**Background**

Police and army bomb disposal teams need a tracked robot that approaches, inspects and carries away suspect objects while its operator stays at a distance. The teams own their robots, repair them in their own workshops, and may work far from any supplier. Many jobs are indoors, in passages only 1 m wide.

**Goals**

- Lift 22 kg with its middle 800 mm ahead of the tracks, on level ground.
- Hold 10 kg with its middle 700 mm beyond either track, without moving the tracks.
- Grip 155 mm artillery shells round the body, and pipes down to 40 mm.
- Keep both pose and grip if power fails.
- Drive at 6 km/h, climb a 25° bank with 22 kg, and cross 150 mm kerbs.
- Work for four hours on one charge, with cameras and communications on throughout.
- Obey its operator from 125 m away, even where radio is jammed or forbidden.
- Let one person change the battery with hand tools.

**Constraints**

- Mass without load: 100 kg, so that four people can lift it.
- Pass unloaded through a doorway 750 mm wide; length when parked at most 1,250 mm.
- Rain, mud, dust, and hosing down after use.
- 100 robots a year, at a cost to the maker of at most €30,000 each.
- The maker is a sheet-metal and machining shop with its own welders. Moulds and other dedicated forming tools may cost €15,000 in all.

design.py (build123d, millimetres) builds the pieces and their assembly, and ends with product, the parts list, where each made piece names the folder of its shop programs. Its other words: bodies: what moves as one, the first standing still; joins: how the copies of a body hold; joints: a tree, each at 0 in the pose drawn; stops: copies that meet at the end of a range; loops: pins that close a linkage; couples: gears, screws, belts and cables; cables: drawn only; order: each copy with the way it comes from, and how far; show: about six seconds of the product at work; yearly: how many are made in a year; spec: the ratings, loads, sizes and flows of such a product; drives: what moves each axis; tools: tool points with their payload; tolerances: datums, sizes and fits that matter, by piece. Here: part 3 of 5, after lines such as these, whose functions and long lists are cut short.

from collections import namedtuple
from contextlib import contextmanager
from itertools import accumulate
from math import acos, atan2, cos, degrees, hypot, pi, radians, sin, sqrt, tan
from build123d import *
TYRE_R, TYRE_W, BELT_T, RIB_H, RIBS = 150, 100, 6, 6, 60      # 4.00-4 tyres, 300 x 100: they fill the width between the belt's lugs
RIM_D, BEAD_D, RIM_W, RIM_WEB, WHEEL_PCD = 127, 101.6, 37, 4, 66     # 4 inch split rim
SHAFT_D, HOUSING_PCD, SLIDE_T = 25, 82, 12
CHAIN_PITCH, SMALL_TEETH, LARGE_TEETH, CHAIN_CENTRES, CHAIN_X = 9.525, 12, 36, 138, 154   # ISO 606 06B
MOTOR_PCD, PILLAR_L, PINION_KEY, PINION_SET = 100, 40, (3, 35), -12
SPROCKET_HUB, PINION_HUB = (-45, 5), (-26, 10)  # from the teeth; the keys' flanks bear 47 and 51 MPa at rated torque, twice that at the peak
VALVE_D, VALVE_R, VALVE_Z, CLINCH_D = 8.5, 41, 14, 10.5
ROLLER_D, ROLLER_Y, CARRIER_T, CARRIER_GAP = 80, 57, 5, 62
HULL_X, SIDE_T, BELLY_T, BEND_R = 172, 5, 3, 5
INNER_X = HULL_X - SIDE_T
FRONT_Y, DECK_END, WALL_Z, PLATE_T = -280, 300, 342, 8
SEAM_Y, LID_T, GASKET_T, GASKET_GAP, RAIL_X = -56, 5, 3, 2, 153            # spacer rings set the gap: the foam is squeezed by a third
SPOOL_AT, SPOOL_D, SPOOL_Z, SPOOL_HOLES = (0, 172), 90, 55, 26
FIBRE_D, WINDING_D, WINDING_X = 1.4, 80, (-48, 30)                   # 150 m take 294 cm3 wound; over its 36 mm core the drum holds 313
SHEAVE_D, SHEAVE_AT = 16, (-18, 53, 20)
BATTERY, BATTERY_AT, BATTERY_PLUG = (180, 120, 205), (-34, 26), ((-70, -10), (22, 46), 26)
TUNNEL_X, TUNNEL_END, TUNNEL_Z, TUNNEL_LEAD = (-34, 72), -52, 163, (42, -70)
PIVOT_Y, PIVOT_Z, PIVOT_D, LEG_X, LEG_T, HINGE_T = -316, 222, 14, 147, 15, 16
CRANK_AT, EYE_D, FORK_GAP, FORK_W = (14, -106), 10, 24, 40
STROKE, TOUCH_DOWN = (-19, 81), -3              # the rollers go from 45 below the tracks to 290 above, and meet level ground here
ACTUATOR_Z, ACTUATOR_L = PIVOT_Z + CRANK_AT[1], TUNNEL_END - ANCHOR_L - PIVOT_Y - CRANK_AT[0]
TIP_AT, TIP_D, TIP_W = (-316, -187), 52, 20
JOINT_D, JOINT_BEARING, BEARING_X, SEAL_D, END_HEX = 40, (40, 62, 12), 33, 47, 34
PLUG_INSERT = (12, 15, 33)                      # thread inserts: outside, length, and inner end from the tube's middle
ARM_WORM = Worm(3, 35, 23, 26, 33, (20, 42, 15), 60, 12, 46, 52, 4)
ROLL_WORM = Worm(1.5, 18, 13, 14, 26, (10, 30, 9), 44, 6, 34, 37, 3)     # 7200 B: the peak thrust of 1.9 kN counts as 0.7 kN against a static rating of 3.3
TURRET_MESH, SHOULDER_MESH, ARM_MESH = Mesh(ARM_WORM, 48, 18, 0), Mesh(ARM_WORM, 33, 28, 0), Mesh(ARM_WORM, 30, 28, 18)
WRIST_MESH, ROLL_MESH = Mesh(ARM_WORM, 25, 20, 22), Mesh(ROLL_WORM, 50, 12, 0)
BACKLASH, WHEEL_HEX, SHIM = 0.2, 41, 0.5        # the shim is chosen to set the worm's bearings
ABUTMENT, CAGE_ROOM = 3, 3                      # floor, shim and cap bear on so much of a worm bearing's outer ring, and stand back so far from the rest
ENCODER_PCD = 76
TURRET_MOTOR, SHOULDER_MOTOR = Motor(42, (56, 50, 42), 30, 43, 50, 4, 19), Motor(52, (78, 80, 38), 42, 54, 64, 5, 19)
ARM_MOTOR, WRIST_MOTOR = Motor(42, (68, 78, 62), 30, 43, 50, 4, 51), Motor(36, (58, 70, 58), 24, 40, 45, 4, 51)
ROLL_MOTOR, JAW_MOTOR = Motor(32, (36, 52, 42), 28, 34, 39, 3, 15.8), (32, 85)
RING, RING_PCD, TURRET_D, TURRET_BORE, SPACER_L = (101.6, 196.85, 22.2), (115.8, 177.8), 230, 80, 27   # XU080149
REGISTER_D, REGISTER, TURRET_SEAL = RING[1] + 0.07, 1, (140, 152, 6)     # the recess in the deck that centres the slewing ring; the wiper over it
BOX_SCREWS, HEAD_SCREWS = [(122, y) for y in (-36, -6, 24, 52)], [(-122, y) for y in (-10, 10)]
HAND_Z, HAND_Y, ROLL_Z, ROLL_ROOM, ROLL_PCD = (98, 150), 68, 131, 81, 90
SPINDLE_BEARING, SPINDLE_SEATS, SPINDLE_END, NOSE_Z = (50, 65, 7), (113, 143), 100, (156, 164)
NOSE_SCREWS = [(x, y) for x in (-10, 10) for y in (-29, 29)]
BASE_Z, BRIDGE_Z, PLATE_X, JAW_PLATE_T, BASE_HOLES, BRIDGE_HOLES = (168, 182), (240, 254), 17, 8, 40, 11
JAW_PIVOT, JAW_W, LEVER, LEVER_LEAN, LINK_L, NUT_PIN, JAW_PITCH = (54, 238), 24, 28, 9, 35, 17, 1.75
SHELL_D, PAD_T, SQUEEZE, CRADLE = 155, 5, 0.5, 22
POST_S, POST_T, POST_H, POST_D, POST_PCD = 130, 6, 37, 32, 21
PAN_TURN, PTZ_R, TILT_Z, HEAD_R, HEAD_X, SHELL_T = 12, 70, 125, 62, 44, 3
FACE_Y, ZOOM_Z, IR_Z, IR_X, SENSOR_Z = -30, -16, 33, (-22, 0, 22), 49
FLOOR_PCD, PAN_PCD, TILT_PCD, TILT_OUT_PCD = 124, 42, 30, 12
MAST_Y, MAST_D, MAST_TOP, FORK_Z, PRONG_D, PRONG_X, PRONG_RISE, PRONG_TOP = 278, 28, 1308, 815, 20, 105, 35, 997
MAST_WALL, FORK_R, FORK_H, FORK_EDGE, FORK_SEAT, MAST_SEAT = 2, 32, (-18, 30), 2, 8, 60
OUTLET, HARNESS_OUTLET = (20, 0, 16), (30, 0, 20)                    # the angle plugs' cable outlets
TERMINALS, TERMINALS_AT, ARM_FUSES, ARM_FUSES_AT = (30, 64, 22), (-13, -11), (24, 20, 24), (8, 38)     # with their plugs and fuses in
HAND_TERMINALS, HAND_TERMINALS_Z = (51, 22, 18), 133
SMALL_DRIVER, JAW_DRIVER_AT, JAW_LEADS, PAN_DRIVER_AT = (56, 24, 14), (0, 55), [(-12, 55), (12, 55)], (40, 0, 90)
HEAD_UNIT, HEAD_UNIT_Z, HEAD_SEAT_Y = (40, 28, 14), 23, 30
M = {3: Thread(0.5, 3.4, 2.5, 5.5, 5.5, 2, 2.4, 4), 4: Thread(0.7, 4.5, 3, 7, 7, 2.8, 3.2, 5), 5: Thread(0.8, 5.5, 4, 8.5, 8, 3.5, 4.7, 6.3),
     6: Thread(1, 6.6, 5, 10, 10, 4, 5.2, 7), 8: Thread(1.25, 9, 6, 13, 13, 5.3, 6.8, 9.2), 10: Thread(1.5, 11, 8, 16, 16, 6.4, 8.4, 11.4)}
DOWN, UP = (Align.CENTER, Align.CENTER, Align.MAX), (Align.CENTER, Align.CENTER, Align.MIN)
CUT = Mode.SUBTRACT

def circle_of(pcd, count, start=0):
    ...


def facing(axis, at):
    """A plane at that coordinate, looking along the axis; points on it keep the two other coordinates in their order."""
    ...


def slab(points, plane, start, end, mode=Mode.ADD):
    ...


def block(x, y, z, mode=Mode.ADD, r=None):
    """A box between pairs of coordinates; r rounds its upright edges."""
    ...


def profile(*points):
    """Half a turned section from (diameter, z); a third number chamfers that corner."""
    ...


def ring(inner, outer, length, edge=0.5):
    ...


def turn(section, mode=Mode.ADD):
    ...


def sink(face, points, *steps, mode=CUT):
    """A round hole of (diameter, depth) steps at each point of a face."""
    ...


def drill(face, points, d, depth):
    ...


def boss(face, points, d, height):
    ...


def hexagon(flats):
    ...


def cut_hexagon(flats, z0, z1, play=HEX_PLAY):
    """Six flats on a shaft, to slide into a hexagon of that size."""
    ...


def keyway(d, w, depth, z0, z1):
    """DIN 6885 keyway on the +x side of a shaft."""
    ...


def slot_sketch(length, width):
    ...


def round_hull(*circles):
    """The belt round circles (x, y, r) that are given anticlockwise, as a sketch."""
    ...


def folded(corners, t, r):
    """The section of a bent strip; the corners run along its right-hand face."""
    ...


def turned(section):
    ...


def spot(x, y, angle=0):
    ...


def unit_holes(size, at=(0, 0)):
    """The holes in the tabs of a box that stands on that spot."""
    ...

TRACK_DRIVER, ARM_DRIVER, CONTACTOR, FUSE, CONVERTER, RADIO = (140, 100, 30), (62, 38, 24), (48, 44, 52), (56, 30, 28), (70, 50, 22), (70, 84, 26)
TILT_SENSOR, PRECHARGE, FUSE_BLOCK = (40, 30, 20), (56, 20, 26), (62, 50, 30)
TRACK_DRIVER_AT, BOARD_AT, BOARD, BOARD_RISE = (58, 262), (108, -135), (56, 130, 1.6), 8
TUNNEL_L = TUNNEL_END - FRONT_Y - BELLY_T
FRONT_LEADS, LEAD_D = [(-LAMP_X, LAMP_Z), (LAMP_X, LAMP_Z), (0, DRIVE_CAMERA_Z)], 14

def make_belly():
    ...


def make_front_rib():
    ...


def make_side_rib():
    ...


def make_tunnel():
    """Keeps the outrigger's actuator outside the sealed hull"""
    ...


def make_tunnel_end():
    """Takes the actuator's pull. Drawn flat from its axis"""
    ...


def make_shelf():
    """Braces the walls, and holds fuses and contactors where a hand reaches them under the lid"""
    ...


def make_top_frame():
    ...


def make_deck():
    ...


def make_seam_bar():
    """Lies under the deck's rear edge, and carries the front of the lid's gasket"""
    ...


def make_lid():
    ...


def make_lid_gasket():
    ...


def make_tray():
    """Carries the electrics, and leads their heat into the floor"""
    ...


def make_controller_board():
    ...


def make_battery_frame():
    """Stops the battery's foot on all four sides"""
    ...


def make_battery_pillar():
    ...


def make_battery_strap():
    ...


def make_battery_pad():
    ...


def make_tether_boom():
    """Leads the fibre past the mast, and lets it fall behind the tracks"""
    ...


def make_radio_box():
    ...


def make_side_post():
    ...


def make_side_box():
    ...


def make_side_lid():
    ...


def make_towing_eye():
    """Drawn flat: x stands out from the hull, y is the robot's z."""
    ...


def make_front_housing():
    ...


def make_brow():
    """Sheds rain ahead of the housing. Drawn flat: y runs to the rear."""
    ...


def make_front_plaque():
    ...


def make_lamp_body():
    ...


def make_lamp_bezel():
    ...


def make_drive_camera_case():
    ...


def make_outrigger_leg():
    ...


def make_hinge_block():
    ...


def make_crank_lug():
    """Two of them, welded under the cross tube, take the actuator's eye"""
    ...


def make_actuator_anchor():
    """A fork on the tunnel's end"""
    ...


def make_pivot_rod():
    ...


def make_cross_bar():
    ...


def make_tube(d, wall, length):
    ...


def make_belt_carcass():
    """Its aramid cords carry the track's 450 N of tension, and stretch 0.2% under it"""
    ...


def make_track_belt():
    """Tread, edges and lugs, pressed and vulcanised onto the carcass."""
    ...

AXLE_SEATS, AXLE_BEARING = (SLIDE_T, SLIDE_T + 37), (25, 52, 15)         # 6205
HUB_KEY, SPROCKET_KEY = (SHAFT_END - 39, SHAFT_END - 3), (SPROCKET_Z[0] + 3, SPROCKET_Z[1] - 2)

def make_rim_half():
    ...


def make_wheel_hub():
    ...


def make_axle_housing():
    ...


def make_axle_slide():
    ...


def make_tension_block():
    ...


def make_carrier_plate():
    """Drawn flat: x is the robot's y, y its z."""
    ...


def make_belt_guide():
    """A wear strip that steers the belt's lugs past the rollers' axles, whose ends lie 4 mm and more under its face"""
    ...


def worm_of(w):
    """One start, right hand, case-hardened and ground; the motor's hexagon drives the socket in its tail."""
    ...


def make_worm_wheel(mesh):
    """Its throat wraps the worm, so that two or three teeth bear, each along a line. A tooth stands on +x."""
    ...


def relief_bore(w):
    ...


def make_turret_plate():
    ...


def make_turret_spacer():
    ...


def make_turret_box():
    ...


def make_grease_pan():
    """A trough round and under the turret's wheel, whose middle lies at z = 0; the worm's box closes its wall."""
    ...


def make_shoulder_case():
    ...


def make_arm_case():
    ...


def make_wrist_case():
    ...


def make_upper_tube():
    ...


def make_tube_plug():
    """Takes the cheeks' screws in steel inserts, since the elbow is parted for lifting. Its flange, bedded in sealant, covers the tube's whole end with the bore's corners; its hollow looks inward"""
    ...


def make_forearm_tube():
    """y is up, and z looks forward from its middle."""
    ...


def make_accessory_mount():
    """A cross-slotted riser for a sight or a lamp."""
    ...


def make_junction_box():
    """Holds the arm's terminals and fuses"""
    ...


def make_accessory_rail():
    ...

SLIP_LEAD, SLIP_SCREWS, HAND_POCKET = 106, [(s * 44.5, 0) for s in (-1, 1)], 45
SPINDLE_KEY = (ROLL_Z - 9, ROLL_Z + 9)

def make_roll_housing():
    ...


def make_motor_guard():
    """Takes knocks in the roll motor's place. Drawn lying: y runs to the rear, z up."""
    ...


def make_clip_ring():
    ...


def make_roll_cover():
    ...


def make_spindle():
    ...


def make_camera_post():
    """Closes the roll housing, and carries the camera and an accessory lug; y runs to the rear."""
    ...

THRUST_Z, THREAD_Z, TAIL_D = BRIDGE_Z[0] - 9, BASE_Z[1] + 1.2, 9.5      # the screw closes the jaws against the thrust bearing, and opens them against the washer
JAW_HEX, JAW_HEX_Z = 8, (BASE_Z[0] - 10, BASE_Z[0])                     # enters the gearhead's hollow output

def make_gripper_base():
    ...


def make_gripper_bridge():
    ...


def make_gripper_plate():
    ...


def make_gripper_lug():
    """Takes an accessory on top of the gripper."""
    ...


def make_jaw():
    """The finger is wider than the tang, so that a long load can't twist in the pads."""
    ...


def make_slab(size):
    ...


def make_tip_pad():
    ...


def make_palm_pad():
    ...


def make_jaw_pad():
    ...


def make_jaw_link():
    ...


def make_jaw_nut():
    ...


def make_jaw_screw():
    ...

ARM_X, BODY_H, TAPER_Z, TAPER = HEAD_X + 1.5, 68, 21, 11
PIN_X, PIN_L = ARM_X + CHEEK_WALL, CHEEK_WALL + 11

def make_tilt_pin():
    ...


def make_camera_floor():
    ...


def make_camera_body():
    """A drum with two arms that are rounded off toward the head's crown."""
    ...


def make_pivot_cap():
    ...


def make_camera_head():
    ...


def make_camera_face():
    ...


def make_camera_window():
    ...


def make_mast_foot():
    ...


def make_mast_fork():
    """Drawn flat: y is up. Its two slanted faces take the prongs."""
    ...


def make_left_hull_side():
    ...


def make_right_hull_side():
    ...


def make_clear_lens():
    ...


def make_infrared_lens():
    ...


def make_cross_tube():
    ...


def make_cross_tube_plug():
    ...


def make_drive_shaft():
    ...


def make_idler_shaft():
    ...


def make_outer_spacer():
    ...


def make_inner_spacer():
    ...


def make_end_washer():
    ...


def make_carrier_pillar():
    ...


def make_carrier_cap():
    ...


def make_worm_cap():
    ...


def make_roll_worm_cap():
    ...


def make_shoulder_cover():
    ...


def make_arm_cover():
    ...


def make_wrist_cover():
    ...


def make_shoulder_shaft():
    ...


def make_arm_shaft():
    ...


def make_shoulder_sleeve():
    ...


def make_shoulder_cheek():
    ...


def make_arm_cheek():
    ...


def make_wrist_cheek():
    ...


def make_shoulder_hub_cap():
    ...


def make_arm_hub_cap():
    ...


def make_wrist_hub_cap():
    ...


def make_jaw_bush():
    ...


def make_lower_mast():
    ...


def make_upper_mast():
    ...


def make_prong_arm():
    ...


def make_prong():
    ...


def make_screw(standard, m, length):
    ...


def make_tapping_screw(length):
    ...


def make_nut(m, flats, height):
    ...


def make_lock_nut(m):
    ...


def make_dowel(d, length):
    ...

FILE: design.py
def make_key(w, h, length):
    with BuildPart() as part:
        extrude(Plane((0, 0, 0), x_dir=(0, 0, 1), z_dir=(1, 0, 0)) * slot_sketch(length, w), h)
    return part.part


def make_inner_ring(d, outer, w):
    return make_tube(d + 0.32 * (outer - d), 0.16 * (outer - d), w)


def make_outer_ring(d, outer, w):
    """With its balls and two recessed seals."""
    a, b = d + 0.34 * (outer - d), d + 0.72 * (outer - d)
    return turned(profile((a, 0.4), (b, 0.4), (b, 0), (outer, 0, 0.3), (outer, w, 0.3), (b, w), (b, w - 0.4), (a, w - 0.4)))


def make_taper_ring(cup):
    d, outer, w = ARM_WORM.bearing
    return turned(profile((38, 3), (outer, 3, 0.3), (outer, w, 0.5), (32.5, w)) if cup else profile((d, 0), (29, 0), (29, 1), (38.2, 2), (32.7, w - 1), (27, w - 1), (27, w), (d, w)))


def make_angular_ring(outer):
    """The outer ring is drawn with the balls; the inner ring's high shoulder lies toward the worm."""
    d, outside, w = ROLL_WORM.bearing
    return turned(profile((15.2, 4.5), (18.5, 2), (25, 2), (25, 0), (outside, 0, 0.3), (outside, w, 0.5), (23, w), (23, w - 1), (15.2, w - 1)) if outer
                  else profile((d, 0), (18.3, 0), (18.3, 2), (15, 4.5), (15, w), (d, w)))


def make_slewing_ring(outer):
    with BuildPart() as part:
        turn(ring(150, RING[1], RING[2]) if outer else profile((RING[0], 0), (147, 0), (147, 1), (149.8, 1), (149.8, RING[2] - 1), (147, RING[2] - 1), (147, RING[2]), (RING[0], RING[2])))
        drill(facing("+Z", RING[2]), circle_of(RING_PCD[outer], 8, 22.5 * outer), M[6].clear, RING[2])
    return part.part


def make_gland(m, bore, flats, d, h):
    with BuildPart() as part:
        turn(profile((bore, -8), (m, -8), (m, h - 17), (d, h - 17, 1), (d, h - 5), (m - 0.8, h), (bore, h)))
        slab(hexagon(flats), Plane.XY, 0, 3.5)
        Cylinder(bore / 2, 4, align=UP, mode=CUT)
    return part.part

def make_gearmotor(motor, pilot, shaft):
    """Planetary gearbox, motor, brake and encoder behind a square flange."""
    d, half, (gears, body, length) = motor.d, motor.flange / 2, accumulate(motor.stack)
    with BuildPart() as part:
        block((-half, half), (-half, half), (0, 6), r=3)
        turn(profile((0, -2), (pilot - 0.1, -2, 0.5), (pilot - 0.1, 0), (d, 0), (d, gears, 1), (d - 2, gears), (d - 2, body, 0.5),
                     (motor.tail, body), (motor.tail, length, 1), (0, length)))
        drill(facing("+Z", 6), circle_of(motor.pcd, 4, 45), M[motor.screw].clear, 6)
        drill(facing("-Z", -2), [(0, 0)], shaft + 0.1, 19.05)
    return part.part


def make_motor_shaft(d, length, flats):
    with BuildPart() as part:
        turn(profile((0, -length), (d, -length, 0.8), (d, 17), (0, 17)))
        cut_hexagon(flats, -length, flats + 3.5 - length)
    return part.part


def make_jaw_motor_shaft():
    with BuildPart() as part:
        turn(profile((0, 153), (14, 153), (14, BASE_Z[0] - 0.3), (0, BASE_Z[0] - 0.3)))
        slab(hexagon(JAW_HEX), Plane.XY, JAW_HEX_Z[0] - 1, BASE_Z[0], CUT)
    return part.part


def make_circlip():
    with BuildPart() as part:
        Cylinder(28, 2, align=UP)
        block((22, 29.6), (-8, 8), (0, 2), r=2)
        Cylinder(23.5, 2, align=UP, mode=CUT)
        block((0, 32), (-1.5, 1.5), (0, 2), CUT)
        drill(facing("+Z", 2), [(26.5, s * 4.7) for s in (-1, 1)], 2.5, 2)
    return part.part


def make_slip_ring():
    """The stator of a pancake slip ring; it stands behind the roll housing, and its terminals reach into the bore."""
    z = HAND_Z[0]
    with BuildPart() as part:
        turn(profile((0, z - 14), (80, z - 14, 1), (80, z), (76, z), (76, z + 2, 0.5), (0, z + 2)))
        extrude(Pos(0, 0, z - 3) * slot_sketch(99, 10), 3)
        drill(facing("+Z", z + 2), [(0, 0)], 56.1, 8)
        drill(facing("+Z", z), [(0, 0)], JAW_MOTOR[0] + 6.1, 14)
        block((-5, 5), (33, 37.5), (z, SLIP_LEAD + 3))
        drill(facing("+Z", z), SLIP_SCREWS, M[4].clear, 3)
    return part.part


def make_slip_ring_rotor():
    z, bore, hub = HAND_Z[0], JAW_MOTOR[0] + 0.2, JAW_MOTOR[0] + 6
    return turned(profile((bore, z - 14), (hub, z - 14), (hub, z - 5.95), (56, z - 5.95), (56, SPINDLE_END + 6), (50.1, SPINDLE_END + 6), (50.1, SPINDLE_END - 1.5),
                          (bore, SPINDLE_END - 1.5)))


def make_jaw_motor():
    """A gearhead of 43 mm and a motor of 42, whose tail passes through the slip ring."""
    d, tail = JAW_MOTOR[0], BASE_Z[0] - JAW_MOTOR[1]
    with BuildPart() as part:
        turn(profile((0, tail), (d, tail, 1), (d, NOSE_Z[1]), (72, NOSE_Z[1]), (72, BASE_Z[0]), (14.1, BASE_Z[0]), (14.1, 152.95), (0, 152.95)))
        drill(facing("+Z", BASE_Z[0]), NOSE_SCREWS, M[5].clear, 4)
        drill(facing("+Z", BASE_Z[0]), [(0, 18.3)], 4.4, 4)
    return part.part


def make_track_motor():
    with BuildPart() as part:
        turn(profile((0, -240), (70, -240, 3), (70, -200), (84, -200, 2), (84, -80, 1), (80, -80), (80, -8), (116, -8, 1), (116, 0, 1), (16.1, 0), (16.1, -30), (0, -30)))
        drill(facing("+Z", 0), circle_of(MOTOR_PCD, 4), 6, 8)
    return part.part


def make_track_motor_shaft():
    with BuildPart() as part:
        turn(profile((0, -29), (16, -29), (16, PILLAR_L - 3, 0.5), (0, PILLAR_L - 3)))
        keyway(16, 5, 3, *PINION_KEY)
    return part.part


def pitch_radius(teeth):
    return CHAIN_PITCH / 2 / sin(pi / teeth)


def make_sprocket(teeth):
    """Its teeth lie about z = 0; both have a keyway, the small one a set screw too."""
    r, large = pitch_radius(teeth), teeth == LARGE_TEETH
    z0, z1 = SPROCKET_HUB if large else PINION_HUB
    with BuildPart() as part:
        with BuildSketch():
            Circle(r + 3)
            with PolarLocations(r + 1.5, teeth):
                SlotCenterToCenter(3, 6.5, mode=CUT)
        extrude(amount=2.6, both=True)
        Cylinder(r - 4.1, 10)
        boss(facing("+Z", z0), [(0, 0)], 42 if large else 2 * (r - 4.1), z1 - z0)
        drill(facing("+Z", z1), [(0, 0)], SHAFT_D if large else 16.03, z1 - z0)
        if large:
            block((0, SHAFT_D / 2 + 3.3), (-4, 4), (z0, z1), CUT)
        else:
            block((0, 8 + 2.3), (-2.5, 2.5), (z0, z1), CUT)
            drill(facing("-X", -r), [(0, PINION_SET)], 5, r)
    return part.part


def make_chain():
    """Both rows of plates as bands, from the large sprocket along +x."""
    band = lambda out: round_hull((0, 0, pitch_radius(LARGE_TEETH) + out), (CHAIN_CENTRES, 0, pitch_radius(SMALL_TEETH) + out))
    with BuildPart() as part:
        extrude(band(4.1), 5, both=True)
        extrude(band(3.2), 2.9, both=True, mode=CUT)
        extrude(band(-4.1), 5, both=True, mode=CUT)
    return part.part


def make_tyre():
    half = [(BEAD_D / 2 - 0.3, RIM_W - RIM_WEB), (RIM_D / 2 + 1, RIM_W - RIM_WEB), (84, TYRE_W / 2, 25), (TYRE_R, TYRE_W / 2, 22)]
    return turned([(p[0], -p[1], *p[2:]) for p in half] + half[::-1])


def make_tyre_valve():
    with BuildPart() as part:
        boss(facing("+X", VALVE_R), [(0, VALVE_Z)], VALVE_D + 0.3, BEAD_D / 2 - VALVE_R - 0.5)
        sink(facing("-Z", VALVE_Z - 5), [(VALVE_R, 0)], (10, 0, 1), (10, 10), (7.7, 12), (7.7, 26, 1), mode=Mode.ADD)
    return part.part


def make_flange_bolt():
    with BuildPart() as part:
        turn(profile((0, -25), (8, -25, 0.8), (8, 0), (17, 0), (17, 1.2), (12.5, 2.6), (0, 2.6)))
        slab(hexagon(M[8].flats), Plane.XY, 0, 8)
    return part.part


def make_shoulder_screw():
    with BuildPart() as part:
        turn(profile((0, -FORK_W - 13), (8, -FORK_W - 13, 0.8), (8, -FORK_W), (EYE_D - 0.04, -FORK_W), (EYE_D - 0.04, 0), (16, 0), (16, 7, 0.8), (0, 7)))
        slab(hexagon(5), Plane.XY, 3, 7, CUT)
    return part.part


def make_roller(d, bore, w):
    return turned([(bore / 2 + 0.05, 1), (d / 2, 1, 4), (d / 2, w - 1, 4), (bore / 2 + 0.05, w - 1)])


ROD_NUT = (63, 83)                              # from the actuator's rear eye


def actuator_eye(z, toward):
    extrude(Plane.YZ * round_hull((0, z, 10), (0, z + toward, 10)), FORK_GAP / 2 - 0.2, both=True)
    drill(facing("+X", FORK_GAP), [(0, z)], EYE_D + 0.05, 2 * FORK_GAP)


def make_actuator():
    """Its motor lies beside the screw's tube."""
    with BuildPart() as part:
        block((-20, 62), (-21, 21), (14, 58), r=12)
        boss(facing("+Z", 58), [(0, 0)], 32, ACTUATOR_L + STROKE[0] - 76)
        boss(facing("+Z", 58), [(42, 0)], 38, 82)
        actuator_eye(0, 20)
        drill(facing("+Z", ROD_NUT[1] + STROKE[1]), [(0, 0)], 24, ROD_NUT[1] - ROD_NUT[0] + STROKE[1] - STROKE[0])
        drill(facing("+Z", ACTUATOR_L), [(0, 0)], 20.1, 60)
    return part.part


def make_actuator_rod():
    with BuildPart() as part:
        turn(profile((0, ROD_NUT[0]), (23.9, ROD_NUT[0]), (23.9, ROD_NUT[1]), (20, ROD_NUT[1]), (20, ACTUATOR_L - 16), (16, ACTUATOR_L - 16), (16, ACTUATOR_L - 7), (0, ACTUATOR_L - 7)))
        actuator_eye(ACTUATOR_L, -4)
    return part.part


def make_unit(size):
    """A sealed box with two tabs and a row of keyed sockets."""
    x, y, h = size[0] / 2, size[1] / 2, size[2]
    with BuildPart() as part:
        block((-x - 11, x + 11), (-y, y), (0, 3), r=3)
        block((-x, x), (-y, y), (0, h - 6), r=2)
        block((4 - x, x - 4), (2 - y, 14 - y), (0, h))
        drill(facing("+Z", 3), unit_holes(size), M[4].clear, 3)
    return part.part


def make_module(size):
    """A potted circuit with two tabs."""
    x, y, h = size[0] / 2, size[1] / 2, size[2]
    with BuildPart() as part:
        block((-x - 10, x + 10), (-5, 5), (0, 3), r=3)
        block((-x, x), (-y, y), (0, h), r=2)
        drill(facing("+Z", 3), unit_holes(size), 3.2, 3)
    return part.part


def make_battery():
    h = BATTERY[2]
    with BuildPart() as part:
        Box(*BATTERY, align=UP)
        fillet(part.edges().filter_by(Axis.Z), 5)
        block(*BATTERY_PLUG[:2], (h, h + BATTERY_PLUG[2]), r=3)                          # its plug, with a 15 A fused way for charging
        slab(folded([(55, h), (55, h + 34), (-55, h + 34), (-55, h)], 6, 6), Plane.XZ, 24, 42)     # its handle
    return part.part


def make_panel_device(head, height, behind, top):
    """For a 22.3 mm panel hole (IEC 60947-5-1)."""
    return turned(profile((0, -behind), (20, -behind), (20, -18), (22, -18), (22, 0), (head, 0), (head, 6, 1), (min(top, 20), 6), (min(top, 20), height - 9),
                          (top, height - 8), (top, height, 2), (0, height)))


def make_plug(d, height):
    return turned(profile((0, -7), (12, -7), (12, 0), (d, 0), (d, height, 2), (0, height)))


def make_angle_plug(m, d, outlet):
    """A bulkhead socket with its right-angle plug, which looks along +x."""
    with BuildPart() as part:
        turn(profile((0, -7), (m, -7), (m, 0), (d, 0), (d, 9), (d - 1, 9), (d - 1, outlet[2] + m / 2 + 1, 2), (0, outlet[2] + m / 2 + 1)))
        boss(facing("+X", 0), [(0, outlet[2])], m, outlet[0])
    return part.part


def make_standoff():
    with BuildPart() as part:
        slab(hexagon(13), Plane.XY, 0, PILLAR_L)
        Cylinder(3, 7, align=DOWN)
        drill(facing("+Z", PILLAR_L), [(0, 0)], 6, 14)
    return part.part


def make_spool():
    """The reel's stand: its round side holds rotary joint, converter and drag brake, and the level wind's sheave lays the fibre."""
    x, y, z = SHEAVE_AT
    with BuildPart() as part:
        block((-38, 45), (-SPOOL_HOLES - 8, y + 6), (0, 8), r=4)
        block((WINDING_X[0], 45), (y - 6, y + 6), (0, z - 5))
        block((34, 45), (-24, 24), (0, SPOOL_Z))
        boss(facing("+X", 34), [(0, SPOOL_Z)], SPOOL_D, 14)
        sink(facing("+X", 34), [(0, SPOOL_Z)], (16, 0), (16, 70), (22, 70), (22, 76), mode=Mode.ADD)
        sink(facing("-Z", z - 5), [(x, y)], (SHEAVE_D + 3, 0), (SHEAVE_D + 3, 2), (SHEAVE_D, 3), (SHEAVE_D, 7), (SHEAVE_D + 3, 8), (SHEAVE_D + 3, 9), mode=Mode.ADD)
        drill(facing("-Z", 0), [(0, -SPOOL_HOLES), (0, SPOOL_HOLES)], 6, 8)
    return part.part


def make_spool_drum():
    """With its fibre wound on, and a crank on the free flange."""
    width, side = WINDING_X[1] - WINDING_X[0], facing("+X", WINDING_X[1] + 3)
    with BuildPart() as part:
        sink(side, [(0, SPOOL_Z)], (SPOOL_D, 0), (SPOOL_D, 3), (WINDING_D, 3), (WINDING_D, width + 3), (SPOOL_D, width + 3), (SPOOL_D, width + 6), mode=Mode.ADD)
        sink(facing("+X", WINDING_X[0] - 3), [(0, SPOOL_Z - 34)], (8, 0), (8, 4), (14, 6), (14, 28, 2), mode=Mode.ADD)
        sink(side, [(0, SPOOL_Z)], (16.1, 0), (16.1, 68.95), (22.1, 68.95), (22.1, 75.05))
    return part.part


def make_antenna(d, spigot, length):
    return turned([(0, -14), (spigot / 2, -14), (spigot / 2, 0), (d / 2, 0), (d / 2, length, d / 2 - 3), (0, length)])


def make_lamp_module():
    with BuildPart() as part:
        turn(profile((0, 0), (39.8, 0), (39.8, 15), (36, 15), (10, 8), (10, 13, 2), (0, 13)))
    return part.part


def make_joint_encoder():
    with BuildPart() as part:
        turn(ring(56, 85, 2, 0.2))
        drill(facing("+Z", 2), circle_of(ENCODER_PCD, 3, 90), M[3].clear, 2)
    return part.part


def make_read_head():
    """It hangs from the deck and reaches under the slewing ring."""
    with BuildPart() as part:
        block((-130, -112), (-18, 18), (-38, 0))
        block((-130, -66.3), (-9, 9), (-38, -25))
        drill(facing("+Z", 0), HEAD_SCREWS, 6, 15)
    return part.part


def make_servo(d, length, out, pcd, start):
    """The case of a hollow-shaft actuator, face at z = 0."""
    with BuildPart() as part:
        turn(ring(out + 0.2, d, length))
        drill(facing("-Z", 0), circle_of(pcd, 3, start), 3, 9)
    return part.part


def make_servo_output(d, bore, z0, z1, pcd, hole):
    with BuildPart() as part:
        turn(profile((bore, z0), (d, z0), (d, z1), (bore, z1)))
        drill(facing("-Z", z0), circle_of(pcd, 3, 90), hole, z1 - z0)
    return part.part


def make_zoom_block():
    with BuildPart() as part:
        block((-21, 21), (-38, 30), (ZOOM_Z - 20, ZOOM_Z + 20))
        boss(facing("-Y", -38), [(0, ZOOM_Z)], 32, 8.5)
        drill(facing("+Y", 30), [(x, ZOOM_Z) for x in (-12, 12)], 3, 8)
    return part.part


def make_gripper_camera():
    with BuildPart() as part:
        block((-PLATE_X - JAW_PLATE_T, PLATE_X + JAW_PLATE_T), (-14, 14), (0, 3), r=3)
        block((-14, 14), (-20, 14), (0, 30), r=3)
        boss(facing("-Y", -20), [(0, 17)], 18, 4)
        drill(facing("+Z", 3), [(s * (PLATE_X + JAW_PLATE_T / 2), 0) for s in (-1, 1)], M[3].clear, 3)
    return part.part


def make_shell():
    """An empty, inert body: the load in the jaws, open at its base."""
    r = SHELL_D / 2
    with BuildPart() as part:
        with BuildSketch(Plane.XZ):
            with BuildLine():
                Polyline((r, -40), (r, 310), (r + 2, 312), (r + 2, 352), (r - 1, 354), (r - 1, 392), (r - 10, 392), (r - 10, 340), (r - 6.5, 300), (r - 6.5, -40), (56, -210),
                         (20, -380), (0, -390), (0, -426), (19, -426))
                ThreePointArc((19, -426), (66, -205), (r, -40))
            make_face()
        revolve(axis=Axis.Z)
    return part.part


# ================================================================ The list of pieces
ALU, SHEET, STEEL, INOX, BRONZE = "aluminium 6061-T6", "aluminium 5052-H32", "alloy steel 42CrMo4", "stainless steel 304", "phosphor bronze"
BRIGHT, GREY, DARK, BLACK, WHITE = "aluminium", "#8b929e paint", "#4a4e58 paint", "black paint", "white paint"
pieces, makers = {}, {}


def made(name, maker, material, finish, **words):
    pieces[name], makers[name] = {"folder": name.lower().replace(" ", "_"), "material": material, "finish": finish, **words}, maker


def bought(name, sold_as, maker, finish=None, grams=None, **words):
    pieces[name] = {"bought": sold_as, **({"finish": finish} if finish else {}), **({"grams": grams} if grams else {}), **words}
    makers[name] = maker
    return name


def tapped(m, points, z0, z1, pitch=None, male=False):
    return [{"male": male, "d": m, "pitch": pitch or M[m].pitch, "from": [x, y, z0], "to": [x, y, z1]} for x, y in points]


made("Belly", make_belly, SHEET, GREY)
made("Left hull side", make_left_hull_side, SHEET, GREY)
made("Right hull side", make_right_hull_side, SHEET, GREY)
made("Front rib", make_front_rib, SHEET, GREY)
made("Side rib", make_side_rib, SHEET, GREY)
made("Tunnel", make_tunnel, SHEET, GREY)
made("Tunnel end", make_tunnel_end, SHEET, GREY)
made("Shelf", make_shelf, SHEET, GREY)
made("Top frame", make_top_frame, SHEET, GREY)
made("Deck", make_deck, ALU, GREY)
made("Seam bar", make_seam_bar, ALU, BRIGHT)
made("Lid", make_lid, ALU, GREY)
made("Lid gasket", make_lid_gasket, "foam", "black rubber")
made("Tray", make_tray, ALU, BRIGHT)
made("Controller board", make_controller_board, "FR4", "green plastic")
made("Battery frame", make_battery_frame, ALU, BRIGHT)
made("Battery pillar", make_battery_pillar, ALU, BRIGHT)
made("Battery strap", make_battery_strap, ALU, BRIGHT)
made("Battery pad", make_battery_pad, "foam", "black rubber")
made("Tether boom", make_tether_boom, SHEET, GREY)
made("Radio box", make_radio_box, ALU, GREY)
made("Side post", make_side_post, ALU, BLACK)
made("Side box", make_side_box, ALU, BLACK)
made("Side lid", make_side_lid, ALU, GREY)
made("Towing eye", make_towing_eye, ALU, BRIGHT)
made("Front housing", make_front_housing, ALU, BLACK)
made("Brow", make_brow, SHEET, BLACK)
made("Front plaque", make_front_plaque, SHEET, DARK)
made("Lamp body", make_lamp_body, ALU, DARK)
made("Lamp bezel", make_lamp_bezel, ALU, BLACK)
made("Clear lens", make_clear_lens, "acrylic", "clear")
made("Infrared lens", make_infrared_lens, "acrylic", "#a38797 plastic")      # tinted to the eye, clear at 850 nm
made("Drive camera case", make_drive_camera_case, ALU, BRIGHT)
made("Outrigger leg", make_outrigger_leg, ALU, BRIGHT)
made("Hinge block", make_hinge_block, ALU, BRIGHT)
made("Crank lug", make_crank_lug, ALU, BRIGHT)
made("Actuator anchor", make_actuator_anchor, ALU, BRIGHT)
made("Pivot rod", make_pivot_rod, INOX, "stainless steel")
made("Cross bar", make_cross_bar, ALU, BRIGHT)
made("Cross tube", make_cross_tube, ALU, BRIGHT)
made("Cross tube plug", make_cross_tube_plug, ALU, BRIGHT)
made("Track belt", make_track_belt, "rubber NR", "#3a3d44 rubber")
made("Rim half", make_rim_half, ALU, GREY)
made("Wheel hub", make_wheel_hub, ALU, GREY)
made("Axle housing", make_axle_housing, ALU, DARK)
made("Axle slide", make_axle_slide, ALU, DARK)
made("Drive shaft", make_drive_shaft, STEEL, "blackened steel")
made("Idler shaft", make_idler_shaft, STEEL, "blackened steel")
made("Outer spacer", make_outer_spacer, ALU, BRIGHT)
made("Inner spacer", make_inner_spacer, "steel C45", "blackened steel")
made("End washer", make_end_washer, INOX, "stainless steel")
made("Tension block", make_tension_block, ALU, BRIGHT)
made("Carrier plate", make_carrier_plate, ALU, BLACK)
made("Carrier pillar", make_carrier_pillar, ALU, BLACK)
made("Carrier cap", make_carrier_cap, ALU, DARK)
made("Belt guide", make_belt_guide, "acetal (POM)", "black plastic")
made("Worm cap", make_worm_cap, ALU, BRIGHT)
made("Roll worm cap", make_roll_worm_cap, ALU, BRIGHT)
made("Turret plate", make_turret_plate, ALU, GREY)
made("Turret spacer", make_turret_spacer, ALU, BRIGHT)
made("Turret box", make_turret_box, ALU, BRIGHT)
made("Grease pan", make_grease_pan, "PA12", "white plastic")
made("Shoulder case", make_shoulder_case, ALU, BRIGHT)
made("Arm case", make_arm_case, ALU, GREY)
made("Wrist case", make_wrist_case, ALU, GREY)
made("Shoulder cover", make_shoulder_cover, ALU, BRIGHT)
made("Arm cover", make_arm_cover, ALU, GREY)
made("Wrist cover", make_wrist_cover, ALU, GREY)
made("Shoulder shaft", make_shoulder_shaft, STEEL, "zinc steel")
made("Arm shaft", make_arm_shaft, STEEL, "zinc steel")
made("Shoulder sleeve", make_shoulder_sleeve, ALU, BRIGHT)
made("Shoulder cheek", make_shoulder_cheek, ALU, BRIGHT)
made("Arm cheek", make_arm_cheek, ALU, GREY)
made("Wrist cheek", make_wrist_cheek, ALU, GREY)
made("Shoulder hub cap", make_shoulder_hub_cap, ALU, BRIGHT)
made("Arm hub cap", make_arm_hub_cap, ALU, GREY)
made("Wrist hub cap", make_wrist_hub_cap, ALU, GREY)
made("Upper tube", make_upper_tube, ALU, GREY)
made("Tube plug", make_tube_plug, ALU, BRIGHT)
made("Forearm tube", make_forearm_tube, ALU, GREY)
made("Junction box", make_junction_box, ALU, BLACK)
made("Accessory mount", make_accessory_mount, ALU, BLACK)
made("Accessory rail", make_accessory_rail, ALU, BLACK)
made("Roll housing", make_roll_housing, ALU, GREY)
made("Roll cover", make_roll_cover, ALU, BRIGHT)
made("Spindle", make_spindle, STEEL, "zinc steel")
made("Clip ring", make_clip_ring, INOX, "stainless steel")
made("Motor guard", make_motor_guard, ALU, GREY)
made("Camera post", make_camera_post, ALU, BRIGHT)
made("Gripper base", make_gripper_base, ALU, BRIGHT)
made("Gripper bridge", make_gripper_bridge, ALU, BRIGHT)
made("Gripper plate", make_gripper_plate, ALU, BRIGHT)
made("Gripper lug", make_gripper_lug, ALU, BRIGHT)
made("Jaw", make_jaw, "aluminium 7075-T6", BRIGHT)
made("Jaw pad", make_jaw_pad, "rubber NR", "black rubber")
made("Tip pad", make_tip_pad, "rubber NR", "black rubber")
made("Palm pad", make_palm_pad, "rubber NR", "black rubber")
made("Jaw bush", make_jaw_bush, BRONZE, "bronze")
made("Jaw link", make_jaw_link, INOX, "stainless steel")
made("Jaw nut", make_jaw_nut, BRONZE, "bronze", threads=[{"male": False, "d": 12, "pitch": JAW_PITCH, "from": [-9, 0, 0], "to": [9, 0, 0]}])
made("Jaw screw", make_jaw_screw, STEEL, "zinc steel", threads=tapped(12, [(0, 0)], THREAD_Z, THRUST_Z - 6.5, JAW_PITCH, True))
made("Camera floor", make_camera_floor, ALU, WHITE)
made("Camera body", make_camera_body, "PA12", WHITE)
made("Camera head", make_camera_head, "PA12", WHITE)
made("Camera face", make_camera_face, "PA12", WHITE)
made("Pivot cap", make_pivot_cap, "PA12", WHITE)
made("Tilt pin", make_tilt_pin, ALU, BRIGHT)
made("Camera window", make_camera_window, "acrylic", "clear")
made("Mast foot", make_mast_foot, ALU, GREY)
made("Mast fork", make_mast_fork, ALU, WHITE)
made("Lower mast", make_lower_mast, ALU, WHITE)
made("Upper mast", make_upper_mast, ALU, WHITE)
made("Prong arm", make_prong_arm, ALU, WHITE)
made("Prong", make_prong, ALU, WHITE)

AXIS = [(0, 0)]
for label, motor, watts, rpm, ratio, grams, shaft, w in (
        ("Turret", TURRET_MOTOR, 90, 4300, 36, 850, 40, ARM_WORM), ("Shoulder", SHOULDER_MOTOR, 250, 5000, 81, 1750, 40, ARM_WORM),
        ("Arm", ARM_MOTOR, 200, 6500, 91, 1120, 78, ARM_WORM), ("Wrist", WRIST_MOTOR, 90, 6500, 111, 690, 78, ARM_WORM), ("Roll", ROLL_MOTOR, 60, 7000, 28, 430, 11, ROLL_WORM)):
    unit = (f"servo motor 24 V {watts} W {rpm} rpm, {motor.d} mm, with {ratio}:1 gearhead, hexagon output, brake and encoder"
            + ", CAN driver built in" * (label in ("Arm", "Wrist", "Roll")) + ", IP67" * (label == "Roll"))
    bought(f"{label} motor", unit, lambda motor=motor, w=w: make_gearmotor(motor, w.bearing[0] + 5, w.socket + 2), "black paint", grams)
    bought(f"{label} motor shaft", unit, lambda motor=motor, w=w: make_motor_shaft(w.socket + 2, motor.shaft, w.socket), "steel", shaft)
for label, w, grams in (("Worm", ARM_WORM, 455), ("Roll worm", ROLL_WORM, 75)):
    bought(label, f"worm, module {w.module}, one start, case-hardened and ground, with finished ends", lambda w=w: worm_of(w), "steel", grams, material="hardened steel 16MnCr5")
for label, mesh, grams in (("Turret", TURRET_MESH, 1180), ("Shoulder", SHOULDER_MESH, 1080), ("Arm", ARM_MESH, 930), ("Wrist", WRIST_MESH, 530), ("Roll", ROLL_MESH, 300)):
    bought(f"{label} wheel", f"throated worm wheel, module {mesh.worm.module}, {mesh.teeth} teeth, matched to its worm, with finished bore", lambda mesh=mesh: make_worm_wheel(mesh),
           "bronze", grams, material="bronze CuAl10Ni")
bought("Jaw motor", unit := "servo motor 24 V 40 W 6000 rpm, 32 mm, with 111:1 gearhead, flange and Hall sensors, IP65", make_jaw_motor, "black paint", 370)
bought("Jaw motor shaft", unit, make_jaw_motor_shaft, "steel", 13)
bought("Track motor", unit := "servo motor 24 V 900 W 3500 rpm with 10:1 gearhead, brake and encoder", make_track_motor, "black paint", 4900, threads=tapped(6, circle_of(MOTOR_PCD, 4), 0, -8))
bought("Track motor shaft", unit, make_track_motor_shaft, "steel", 105)
bought("Large sprocket", "sprocket 06B, 36 teeth, hub 50 long, bore 25 with keyway", lambda: make_sprocket(LARGE_TEETH), "blackened steel", 690)
bought("Small sprocket", "sprocket 06B, 12 teeth, hub 36 long, bore 16 with keyway", lambda: make_sprocket(SMALL_TEETH), "blackened steel", 125,
       threads=[{"male": False, "d": 5, "pitch": M[5].pitch, "from": [-14.3, 0, PINION_SET], "to": [-8, 0, PINION_SET]}])
bought("Chain", "roller chain 06B-1, 54 links", make_chain, "steel", 210)
bought("Tyre", "pneumatic tyre 4.00-4, 300 x 100, with inner tube", make_tyre, "#1c1d20 rubber", 1250, material="rubber")
bought("Tyre valve", "bent valve TR87", make_tyre_valve, "black rubber", 12, material="rubber")
bought("Valve hole plug", "rubber plug for an 8.5 mm hole", lambda: make_dowel(VALVE_D + 0.3, 5), "black rubber", 0.4, material="rubber EPDM")
bought("Belt carcass", "endless flat belt 96 x 2.5 x 2020, aramid cord in rubber", make_belt_carcass, "#3a3d44 rubber", 560, material="rubber")
bought("Road roller", unit := "polyurethane roller 80 x 60 with ball bearings", lambda: make_roller(ROLLER_D, 20, CARRIER_GAP), "#25262a plastic", 290)
bought("Road roller sleeve", unit, lambda: make_tube(20, 5.9, CARRIER_GAP), "steel", 70)
bought("Tip roller", unit := "polyurethane wheel 52 x 18 with ball bearing", lambda: make_roller(TIP_D, 18, TIP_W), "#30343e plastic", 50)
bought("Tip roller sleeve", unit, lambda: make_tube(18, 4.9, TIP_W), "steel", 25)
bought("Outrigger actuator", unit := "self-locking linear actuator 24 V 90 W, 2500 N, holds 5000 N, stroke 100, 10 mm/s, IP66, CAN driver with position and force feedback built in", make_actuator, "black plastic", 950)
bought("Outrigger actuator rod", unit, make_actuator_rod, "stainless steel", 200)
bought("Shoulder screw", "shoulder screw ISO 7379 10 x 40, M8, hardened 12.9, zinc flake", make_shoulder_screw, "zinc steel", 32, threads=tapped(8, AXIS, -FORK_W, -FORK_W - 13, male=True))
bought("Slewing outer ring", unit := "crossed roller bearing XU080149, sealed", lambda: make_slewing_ring(1), "steel", 2100)
bought("Slewing inner ring", unit, lambda: make_slewing_ring(0), "steel", 1500)
bought("Worm bearing inner ring", unit := "tapered roller bearing 32004", lambda: make_taper_ring(False), "steel", 63)
bought("Worm bearing outer ring", unit, lambda: make_taper_ring(True), "steel", 35)
bought("Roll worm bearing inner ring", unit := "angular contact ball bearing 7200 B, 40 degrees", lambda: make_angular_ring(False), "steel", 9)
bought("Roll worm bearing outer ring", unit, lambda: make_angular_ring(True), "steel", 21)
for label, sold_as, size, grams in (("Wheel bearing", "BEARING 6205", AXLE_BEARING, None), ("Tilt bearing", "BEARING 6801", (12, 21, 5), None),
                                    ("Joint bearing", "ball bearing 61908-2RS C3", JOINT_BEARING, 60), ("Spindle bearing", "ball bearing 61810-2RS C3", SPINDLE_BEARING, 26)):
    bought(f"{label} inner ring", sold_as, lambda size=size: make_inner_ring(*size), "steel", grams)
    bought(f"{label} outer ring", sold_as, lambda size=size: make_outer_ring(*size), "steel", grams)
bought("Thrust bearing shaft ring", unit := "thrust ball bearing 51100", lambda: make_tube(24, 7, 6), "steel", 13)
bought("Thrust bearing housing ring", unit, lambda: make_tube(24, 6.5, 3), "steel", 7)
bought("Shaft seal", "shaft seal 40 x 47 x 4", lambda: turned(profile((40, 0), (41.5, 0), (44, 3), (45, 3), (45, 0), (SEAL_D + 0.2, 0), (SEAL_D + 0.2, 4), (43, 4))), "black rubber", 4, material="rubber NBR")
bought("Circlip", "circlip DIN 471 50 x 2", make_circlip, "blackened steel", 10, flexible=True, material="spring steel")
bought("Hub key", "parallel key DIN 6885 8 x 7 x 36", lambda: make_key(8, 7, HUB_KEY[1] - HUB_KEY[0]), "steel", 15)
bought("Sprocket key", "parallel key DIN 6885 8 x 7 x 45", lambda: make_key(8, 7, SPROCKET_KEY[1] - SPROCKET_KEY[0]), "steel", 19)
bought("Pinion key", "parallel key DIN 6885 5 x 5 x 32", lambda: make_key(5, 5, PINION_KEY[1] - PINION_KEY[0]), "steel", 6)
bought("Spindle key", "parallel key DIN 6885 6 x 6 x 18", lambda: make_key(6, 6, SPINDLE_KEY[1] - SPINDLE_KEY[0]), "steel", 5)
bought("Link pin", "ISO2338 8x32", lambda: make_dowel(8, 32))
bought("Dowel", "ISO2338 8x16", lambda: make_dowel(8, 16))
bought("Grease nipple", "grease nipple DIN 71412 A M6", lambda: turned(profile((0, -5), (6, -5), (6, 0), (8, 0), (8, 3), (4.6, 3), (4.6, 5.5), (6.5, 7), (4.5, 9.5), (0, 9.5))),
       "zinc steel", 3, threads=tapped(6, AXIS, 0, -5, male=True))
bought("Turret seal", "rotary wiper seal 140 x 152 x 6", lambda: turned(profile((144, 2), (148, 0), (TURRET_SEAL[1] + 0.3, 0), (TURRET_SEAL[1] + 0.3, TURRET_SEAL[2]),
       (TURRET_SEAL[0] - 0.3, TURRET_SEAL[2]), (TURRET_SEAL[0] - 0.3, 5))), "black rubber", 18, material="rubber NBR")
bought("Pan seal", "slim V-ring for a 32 mm shaft", lambda: turned(profile((POST_D - 0.4, 0), (36, 0), (36, 3), (33.5, 3.5), (36, 6.2), (34.6, 6.2), (POST_D - 0.4, 4))), "black rubber", 2, material="rubber NBR")
bought("Tilt seal", "ORING 19x1.8", lambda: Torus(10.4, 0.9))
bought("Jaw pin", "ISO2338 10x50", lambda: make_dowel(10, 50))

bought("Cable bush", "rubber grommet for a 14 mm hole", lambda: turned(profile((11, -1.5), (16.5, -1.5), (16.5, 0), (LEAD_D + 0.3, 0), (LEAD_D + 0.3, LID_T, 0.5), (11, LID_T))),
       "black rubber", 0.5, material="rubber EPDM")
bought("Gland", "GLAND M12", lambda: make_gland(12, 7.2, 15, 16.7, 22), "black plastic")
bought("Hand lead gland", "GLAND M16", lambda: make_gland(16, 9.2, 19, 21.3, 25), "black plastic")
bought("Harness gland", "cable gland M20 x 1.5 for 7 to 13 mm", lambda: make_gland(20, 11.2, 24, 26, 27), "black plastic", 12, threads=tapped(20, AXIS, 0, -8, 1.5, True))
bought("Angle plug", "keyed M12 hybrid bulkhead socket 24 V 12 A, with eight signal ways and right-angle plug, sealed", lambda: make_angle_plug(12, 16, OUTLET), "black plastic", 20,
       threads=tapped(12, AXIS, 0, -7, 1.5, True))
bought("Harness plug", "keyed M17 hybrid bulkhead socket 24 V 30 A, with eight signal ways and right-angle plug, sealed", lambda: make_angle_plug(16, 21, HARNESS_OUTLET), "black plastic", 55,
       threads=tapped(16, AXIS, 0, -7, 1.5, True))
bought("Terminal block", "plug-in terminal block 24 V 32 A, 4 ways at 7.62 mm and 8 signal ways at 3.81 mm", lambda: make_slab(TERMINALS), "#8a8f86 plastic", 45)
bought("Arm fuses", "holder with mini blade fuses of 15, 7.5 and 7.5 A", lambda: make_slab(ARM_FUSES), "red plastic", 15)
bought("Hand terminal block", "spring terminal block 24 V 12 A, two rows of 14 ways at 3.5 mm", lambda: make_slab(HAND_TERMINALS), "#8a8f86 plastic", 22)
bought("Motor standoff", "steel standoff M6 x 40, male and female", make_standoff, "zinc steel", 44, threads=tapped(6, AXIS, 0, -7, male=True) + tapped(6, AXIS, PILLAR_L, PILLAR_L - 14))
bought("Flange bolt", "serrated flange bolt DIN 6921 M8 x 25", make_flange_bolt, "zinc steel", 18, threads=tapped(8, AXIS, 0, -25, male=True))
bought("Tension screw", "socket screw M8 x 60, threaded up to its head", lambda: make_screw("ISO4762", 8, 60), "stainless steel", 26, threads=tapped(8, AXIS, 0, -60, male=True))
bought("Clinch nut", "self-clinching nut M8, knurled, for a 10.5 hole", lambda: turned(profile((8, -1.4), (CLINCH_D + 0.06, -1.4), (CLINCH_D + 0.06, 0), (12.7, 0), (12.7, 5.5, 0.5), (8, 5.5))),
       "stainless steel", 3.5, threads=tapped(8, AXIS, -1.4, 5.5))
bought("Thread insert", "stainless steel thread insert M8 x 15, M12 x 1.5 outside", lambda: make_tube(PLUG_INSERT[0], PLUG_INSERT[0] / 2 - 4, PLUG_INSERT[1]), "stainless steel", 7,
       threads=tapped(12, AXIS, PLUG_INSERT[1], 0, 1.5, True) + tapped(8, AXIS, PLUG_INSERT[1], 0))
for label, d in (("Lead seal", 5), ("Actuator lead seal", 7)):
    bought(label, f"membrane grommet for a 14 mm hole, IP67 on a {d} mm lead", lambda d=d: turned(profile((d, -1.5), (17, -1.5), (17, 0), (LEAD_D + 1.2, 0), (LEAD_D + 1.2, 5, 1), (d, 5))),
           "black rubber", 1, material="rubber EPDM")
bought("Eyelet", "ceramic guide eyelet 10 x 4", lambda: turned(profile((4, -5, 1), (9.9, -5), (9.9, 0), (13, 0), (13, 2, 0.8), (4, 2, 1))), "white plastic", 2, material="ceramic")
bought("Nut M8", "ISO4032 M8", lambda: make_nut(8, M[8].flats, M[8].nut))
bought("Lid spacer", "spacer ring 6.4 x 12 x 2", lambda: make_tube(12, 2.8, GASKET_GAP), "stainless steel", 1.3)
bought("Lens seal", "ORING 45x2.5", lambda: Torus(23.75, 1.25))
bought("Tilt liner", "silicone sleeve 7.2 x 5.2", lambda: make_tube(7.2, 1, PIN_L), "black rubber", 0.4, material="silicone")
bought("Jaw washer", "hardened shim ring DIN 988 10 x 16 x 1", lambda: make_tube(16, 3, 1), "steel", 1)
for label, w, grams in (("Worm", ARM_WORM, 1.4), ("Roll worm", ROLL_WORM, 1)):
    bought(f"{label} shim", f"bearing shim {relief_bore(w)} x {w.bearing[1] - 0.2} x {SHIM}", lambda w=w: make_tube(w.bearing[1] - 0.2, ABUTMENT - 0.1, SHIM), "steel", grams)
bought("Socket nut", "lock nut M16 x 1.5", lambda: make_nut(16, 20, 3), "brass", 4, threads=tapped(16, AXIS, 0, 3, 1.5))
bought("Panel nut", "panel nut M22 x 1.5", lambda: make_nut(22, 26, 5), "black plastic", 4, threads=tapped(22, AXIS, 0, 5, 1.5))
bought("Board spacer", "nylon spacer 6 x 3.2 x 8", lambda: make_tube(6, 1.4, BOARD_RISE), "white plastic", 0.2)
bought("Joint encoder", unit := "absolute magnetic ring encoder 5 V, 50 mm bore, potted", make_joint_encoder, "green plastic", 15)
bought("Joint encoder ring", unit, lambda: make_tube(68, 8.96, 3), "blackened steel", 30)
bought("Turret encoder", unit := "absolute magnetic ring encoder 5 V, 127 mm bore", make_read_head, "black plastic", 60, threads=tapped(6, HEAD_SCREWS, 0, -15))
bought("Turret encoder ring", unit, lambda: make_tube(131, 1.95, 10), "blackened steel", 60)
bought("Slip ring", unit := "through-bore pancake slip ring 32 x 80, 12 ways, 5 A, sealed", make_slip_ring, "black plastic", 90)
bought("Slip ring rotor", unit, make_slip_ring_rotor, "brass", 35)
bought("Pan servo", unit := "hollow-shaft servo actuator 12 V 8 W, 1.2 Nm, with encoder", lambda: make_servo(50, 28, 28, PAN_PCD, 30), "black paint", 130, threads=tapped(3, circle_of(PAN_PCD, 3, 30), 0, 9))
bought("Pan servo output", unit, lambda: make_servo_output(28, 9, -2, 28, POST_PCD, M[3].clear), "aluminium", 40)
bought("Tilt servo", unit := "flat servo actuator 12 V 5 W, 1 Nm, with encoder", lambda: make_servo(37, 16, 19, TILT_PCD, 90), "black paint", 50, threads=tapped(3, circle_of(TILT_PCD, 3, 90), 0, 9))
bought("Tilt servo output", unit, lambda: make_servo_output(19, 4, HEAD_X - SHELL_T - ARM_X, 16, TILT_OUT_PCD, 3), "aluminium", 12, threads=tapped(3, circle_of(TILT_OUT_PCD, 3, 90), -4.5, 16))
bought("Zoom camera", "zoom camera block 10x, 12 V 3 W", make_zoom_block, "black plastic", 130,
       threads=[{"male": False, "d": 3, "pitch": 0.5, "from": [x, 30, ZOOM_Z], "to": [x, 22, ZOOM_Z]} for x in (-12, 12)])
bought("Small driver", "potted servo driver 12 to 24 V 5 A, CAN, with set current limit", lambda: make_module(SMALL_DRIVER), "black plastic", 30)
bought("Head controller", "camera head controller 12 V 1 W, CAN, with 1 A servo driver, VISCA port, three LED outputs and sensor input", lambda: make_module(HEAD_UNIT), "black plastic", 25)
bought("Infrared lamp", "infrared LED spot 12 V 1 W, 15 mm", lambda: turned(profile((0, 0), (15, 0), (15, 8), (12.8, 8), (12.8, 15, 2), (0, 15))), "black plastic", 4)
bought("Light sensor", "light sensor 5 mm", lambda: make_dowel(5, 7), "black plastic", 0.3)
bought("Drive camera", "wide-angle day and night camera module 12 V 1.5 W", lambda: turned(profile((0, 12), (33.8, 12), (33.8, 40), (21.8, 40), (21.8, 44, 1), (0, 44))), "black plastic", 45)
bought("Gripper camera", "sealed camera 12 V 1.5 W with foot", make_gripper_camera, "aluminium", 55)
bought("Lamp module", "white LED spot module 12 V 6 W, 40 mm", make_lamp_module, "#3a3a3e plastic", 30)
bought("Infrared module", "infrared LED spot module 850 nm, 12 V 6 W, 40 mm", make_lamp_module, "#3a3a3e plastic", 30)
for label, sold_as, size, finish, grams in (("Track driver", "dual motor driver 24 V 2 x 60 A, 120 A peak, CAN, with brake outputs", TRACK_DRIVER, "aluminium", 450),
                                            ("Arm driver", "servo driver 24 V 15 A, 30 A peak, CAN, with brake output", ARM_DRIVER, "black plastic", 70),
                                            ("Fuse block", "distribution block 24 V 150 A, with blade fuses of 30, 20 and 10 A", FUSE_BLOCK, "#8a8f86 plastic", 110),
                                            ("Contactor", "contactor 24 V 150 A, 12 V coil, with mirror contact", CONTACTOR, "black plastic", 200),
                                            ("Precharge relay", "precharge relay 24 V 10 A, 12 V coil, with a 10 ohm 25 W resistor", PRECHARGE, "black plastic", 50),
                                            ("Fuse", "fuse holder with a 150 A main fuse and blade fuses of 10 and 3 A", FUSE, "red plastic", 60),
                                            ("Tilt sensor", "two-axis inclinometer 12 V 0.5 W, CAN", TILT_SENSOR, "black plastic", 40),
                                            ("Converter", "fused DC converter 24 V to 12 V 100 W", CONVERTER, "aluminium", 150),
                                            ("Radio", "radio modem and video encoder 12 V 15 W, differential video inputs, three aerials", RADIO, "aluminium", 220)):
    bought(label, sold_as, lambda size=size: make_unit(size), finish, grams)
bought("Battery", "lithium-ion battery 25.2 V 45 Ah with protection board and thermistor", make_battery, "#2a3550 plastic", 9000)
for label, sold_as, size, finish, grams in (("Main switch", "sealed rotary switch 24 V 10 A for a 22 mm hole", (30, 22, 40, 26), "black plastic", 90),
                                            ("Stop button", "emergency stop button 24 V 3 A, normally closed", (30, 30, 40, 38), "red plastic", 50),
                                            ("Rear camera", "panel camera 12 V 1.5 W", (32, 18, 24, 18), "black plastic", 40),
                                            ("Panel socket", "sealed panel socket 24 V 20 A with cap", (30, 20, 24, 24), "#4b5040 paint", 35)):
    bought(label, sold_as, lambda size=size: make_panel_device(*size), finish, grams, threads=tapped(22, AXIS, 0, -18, 1.5, True))
bought("Vent", "pressure vent M12 x 1.5", lambda: make_plug(30, 16), "stainless steel", 30, threads=tapped(12, AXIS, 0, -7, 1.5, True))
bought("Accessory socket", "M12 panel socket 12 V 4 A with cap", lambda: make_plug(17, 14), "#4a4e58 plastic", 12, threads=tapped(12, AXIS, 0, -7, 1.5, True))
bought("Tether spool", unit := "tether reel with 150 m of 1.4 mm aramid-sheathed fibre, rotary joint, converter, level wind, drag brake and crank", make_spool, "#7d838e plastic", 340,
       threads=tapped(6, [(0, -SPOOL_HOLES), (0, SPOOL_HOLES)], 0, 8))
bought("Tether drum", unit, make_spool_drum, "#7d838e plastic", 420)
bought("Side antenna", "whip antenna 2.4 GHz", lambda: make_antenna(18, PRONG_D - 2 * MAST_WALL - 0.3, 133), "black plastic", 45)
bought("Top antenna", "whip antenna 900 MHz", lambda: make_antenna(22, MAST_D - 2 * MAST_WALL - 0.3, 200), "black plastic", 80)
bought("Shell", "inert 155 mm training shell, empty", make_shell, "#666d55 paint", 22000, material="steel", prop=True, inside="#17130f paint")


# ================================================================ Assembly: each copy's place, body, joins and step
places, bodies, joins, order, joints, couples = {}, {"hull": []}, [], [], [], []
bench = [[]]
IN, OUT, FLIP = (0, 0, -1), (0, 0, 1), Rot(180, 0, 0)


def frame(origin, x, z):
    return Plane(origin, x_dir=x, z_dir=z).location


def point(place, *p):
    return [round(v, 3) for v in (place * Pos(*(p or (0, 0, 0)))).position]


def way(place, v=OUT):
    return [round(c, 6) for c in (place * Pos(*v)).position - place.position]


def copy(piece, place, body="hull"):
    places.setdefault(piece, []).append(place)
    bodies.setdefault(body, []).append(name := f"{piece}-{len(places[piece])}")
    return name


def put(names, direction=None, travel=150, **words):
    bench[-1].append({"put": names, **({"from": list(direction), "travel": travel} if direction and bench[-1] else {}), **words})


def fit(piece, place, body="hull", come=OUT, travel=150, to=None, by="press", **words):
    """One copy, brought in along its own axis "come", and joined to another if one is named."""
    put([name := copy(piece, place, body)], come and way(place, come), travel, **words)
    if to:
        joins.append([name, to, by])
    return name


@contextmanager
def aside(name, direction=None, travel=300, **words):
    """What is fitted within is built as a group, and then put in place."""
    bench.append([])
    yield
    order.append({"group": name, "steps": bench.pop()})
    put([f"@{name}"], direction, travel, **words)


def several(piece, place, points, body="hull", travel=60):
    put(names := [copy(piece, place * Pos(*p), body) for p in points], way(place), travel)
    return names


def through_hatch(level=200, side=110):
    """What was put last comes down through the top frame, no further to the side than that, and across the hull at that level."""
    step = bench[-1].pop()
    first = Vector(step["from"]) * (step["travel"] + 6)
    for name in step["put"]:
        piece, k = name.rsplit("-", 1)
        x, y, z = places[piece][int(k) - 1].position + first
        moves = [first, Vector(max(-side, min(x, side)) - x, 0, 0), Vector(0, max(-220, y) - y, 0), Vector(0, 0, level - z), Vector(0, min(y, 240) - y, 0), Vector(0, 0, 250)]
        put([name], path=[[round(v, 2) for v in move] for move in moves if move.length > 0.1])


def screws(kind, m, length, place, points=AXIS, body="hull", finish=None):
    standard = {"Cap": "ISO4762", "Button": "ISO7380", "Countersunk": "ISO10642", "Hexagon": "ISO4017", "Set": "ISO4026"}[kind]
    name = f"{kind} screw M{m}x{length}" + " bright" * bool(finish)
    return several(bought(name, f"{standard} M{m}x{length}", lambda: make_screw(standard, m, length), finish), place, points, body, length + 5)


def tapping_screws(length, place, points, body):
    return several(bought(f"Tapping screw {length}", f"TAPPING 2.9x{length}", lambda: make_tapping_screw(length)), place, points, body, 20)


def nuts(m, place, points=AXIS, body="hull"):
    return several(bought(f"Lock nut M{m}", f"ISO10511 M{m}", lambda: make_lock_nut(m)), place, points, body, 25)


def under(place, z=0):
    """The same place turned over; points on it are given by mirrored()."""
    return place * Pos(0, 0, z) * FLIP


def mirrored(points):
    return [(x, -y) for x, y in points]


def pair(first, second, place, fixed, moving, come=OUT, travel=150):
    """The two parts of one bought unit."""
    put(names := [copy(first, place, fixed), copy(second, place, moving)], come and way(place, come), travel)
    return names


def bearing(label, place, fixed, moving, come=OUT, travel=150):
    return pair(f"{label} outer ring", f"{label} inner ring", place, fixed, moving, come, travel)


def hinge(name, on, moves, place, axis=OUT, **words):
    joints.append({"name": name, "type": "hinge", "on": on, "moves": moves, "at": point(place), "axis": way(place, axis), **words})


def panel_device(piece, place, t):
    fit(piece, place, travel=70)
    fit("Panel nut", under(place, -t), travel=45)
    if t == BELLY_T:
        through_hatch()


def unit_on(piece, size, place, spots):
    put([copy(piece, place * spot(*at)) for at in spots], way(place), 60)
    screws("Cap", 4, 8, place * Pos(0, 0, 3), [p for at in spots for p in unit_holes(size, at)])


WORLD = Location()
SIDES = {1: "left", -1: "right"}


def on_side(side, y=0, z=0, x=HULL_X):
    """On a side of the hull, z outward and x to the rear."""
    return frame((side * x, y, z), (0, 1, 0), (side, 0, 0))


def inside(side, x=INNER_X):
    return frame((side * x, 0, 0), (0, 1, 0), (-side, 0, 0))


def upright(side, points):
    """The robot's (y, z) on a face that looks toward that side."""
    return points if side > 0 else mirrored(points)


# ---------------------------------------------------------------- Hull: TIG welded, then drilled and painted
# Screws in tapped holes get medium threadlocker. Deck, covers, boxes, axle slides, mast and all screws through the hull are bedded in
# non-setting sealant. Neither is drawn
belly = fit("Belly", WORLD)
rib = fit("Front rib", Pos(-INNER_X, FRONT_Y + BELLY_T, PIVOT_Z - PLATE_T / 2), come=(0, 1, 0), to=belly, by="weld")
tunnel = fit("Tunnel", Pos(0, TUNNEL_END - TUNNEL_L / 2, 0), come=(1, 0, 0), travel=250, to=belly, by="weld")
ANCHOR = frame((0, TUNNEL_END, ACTUATOR_Z), (1, 0, 0), (0, -1, 0))
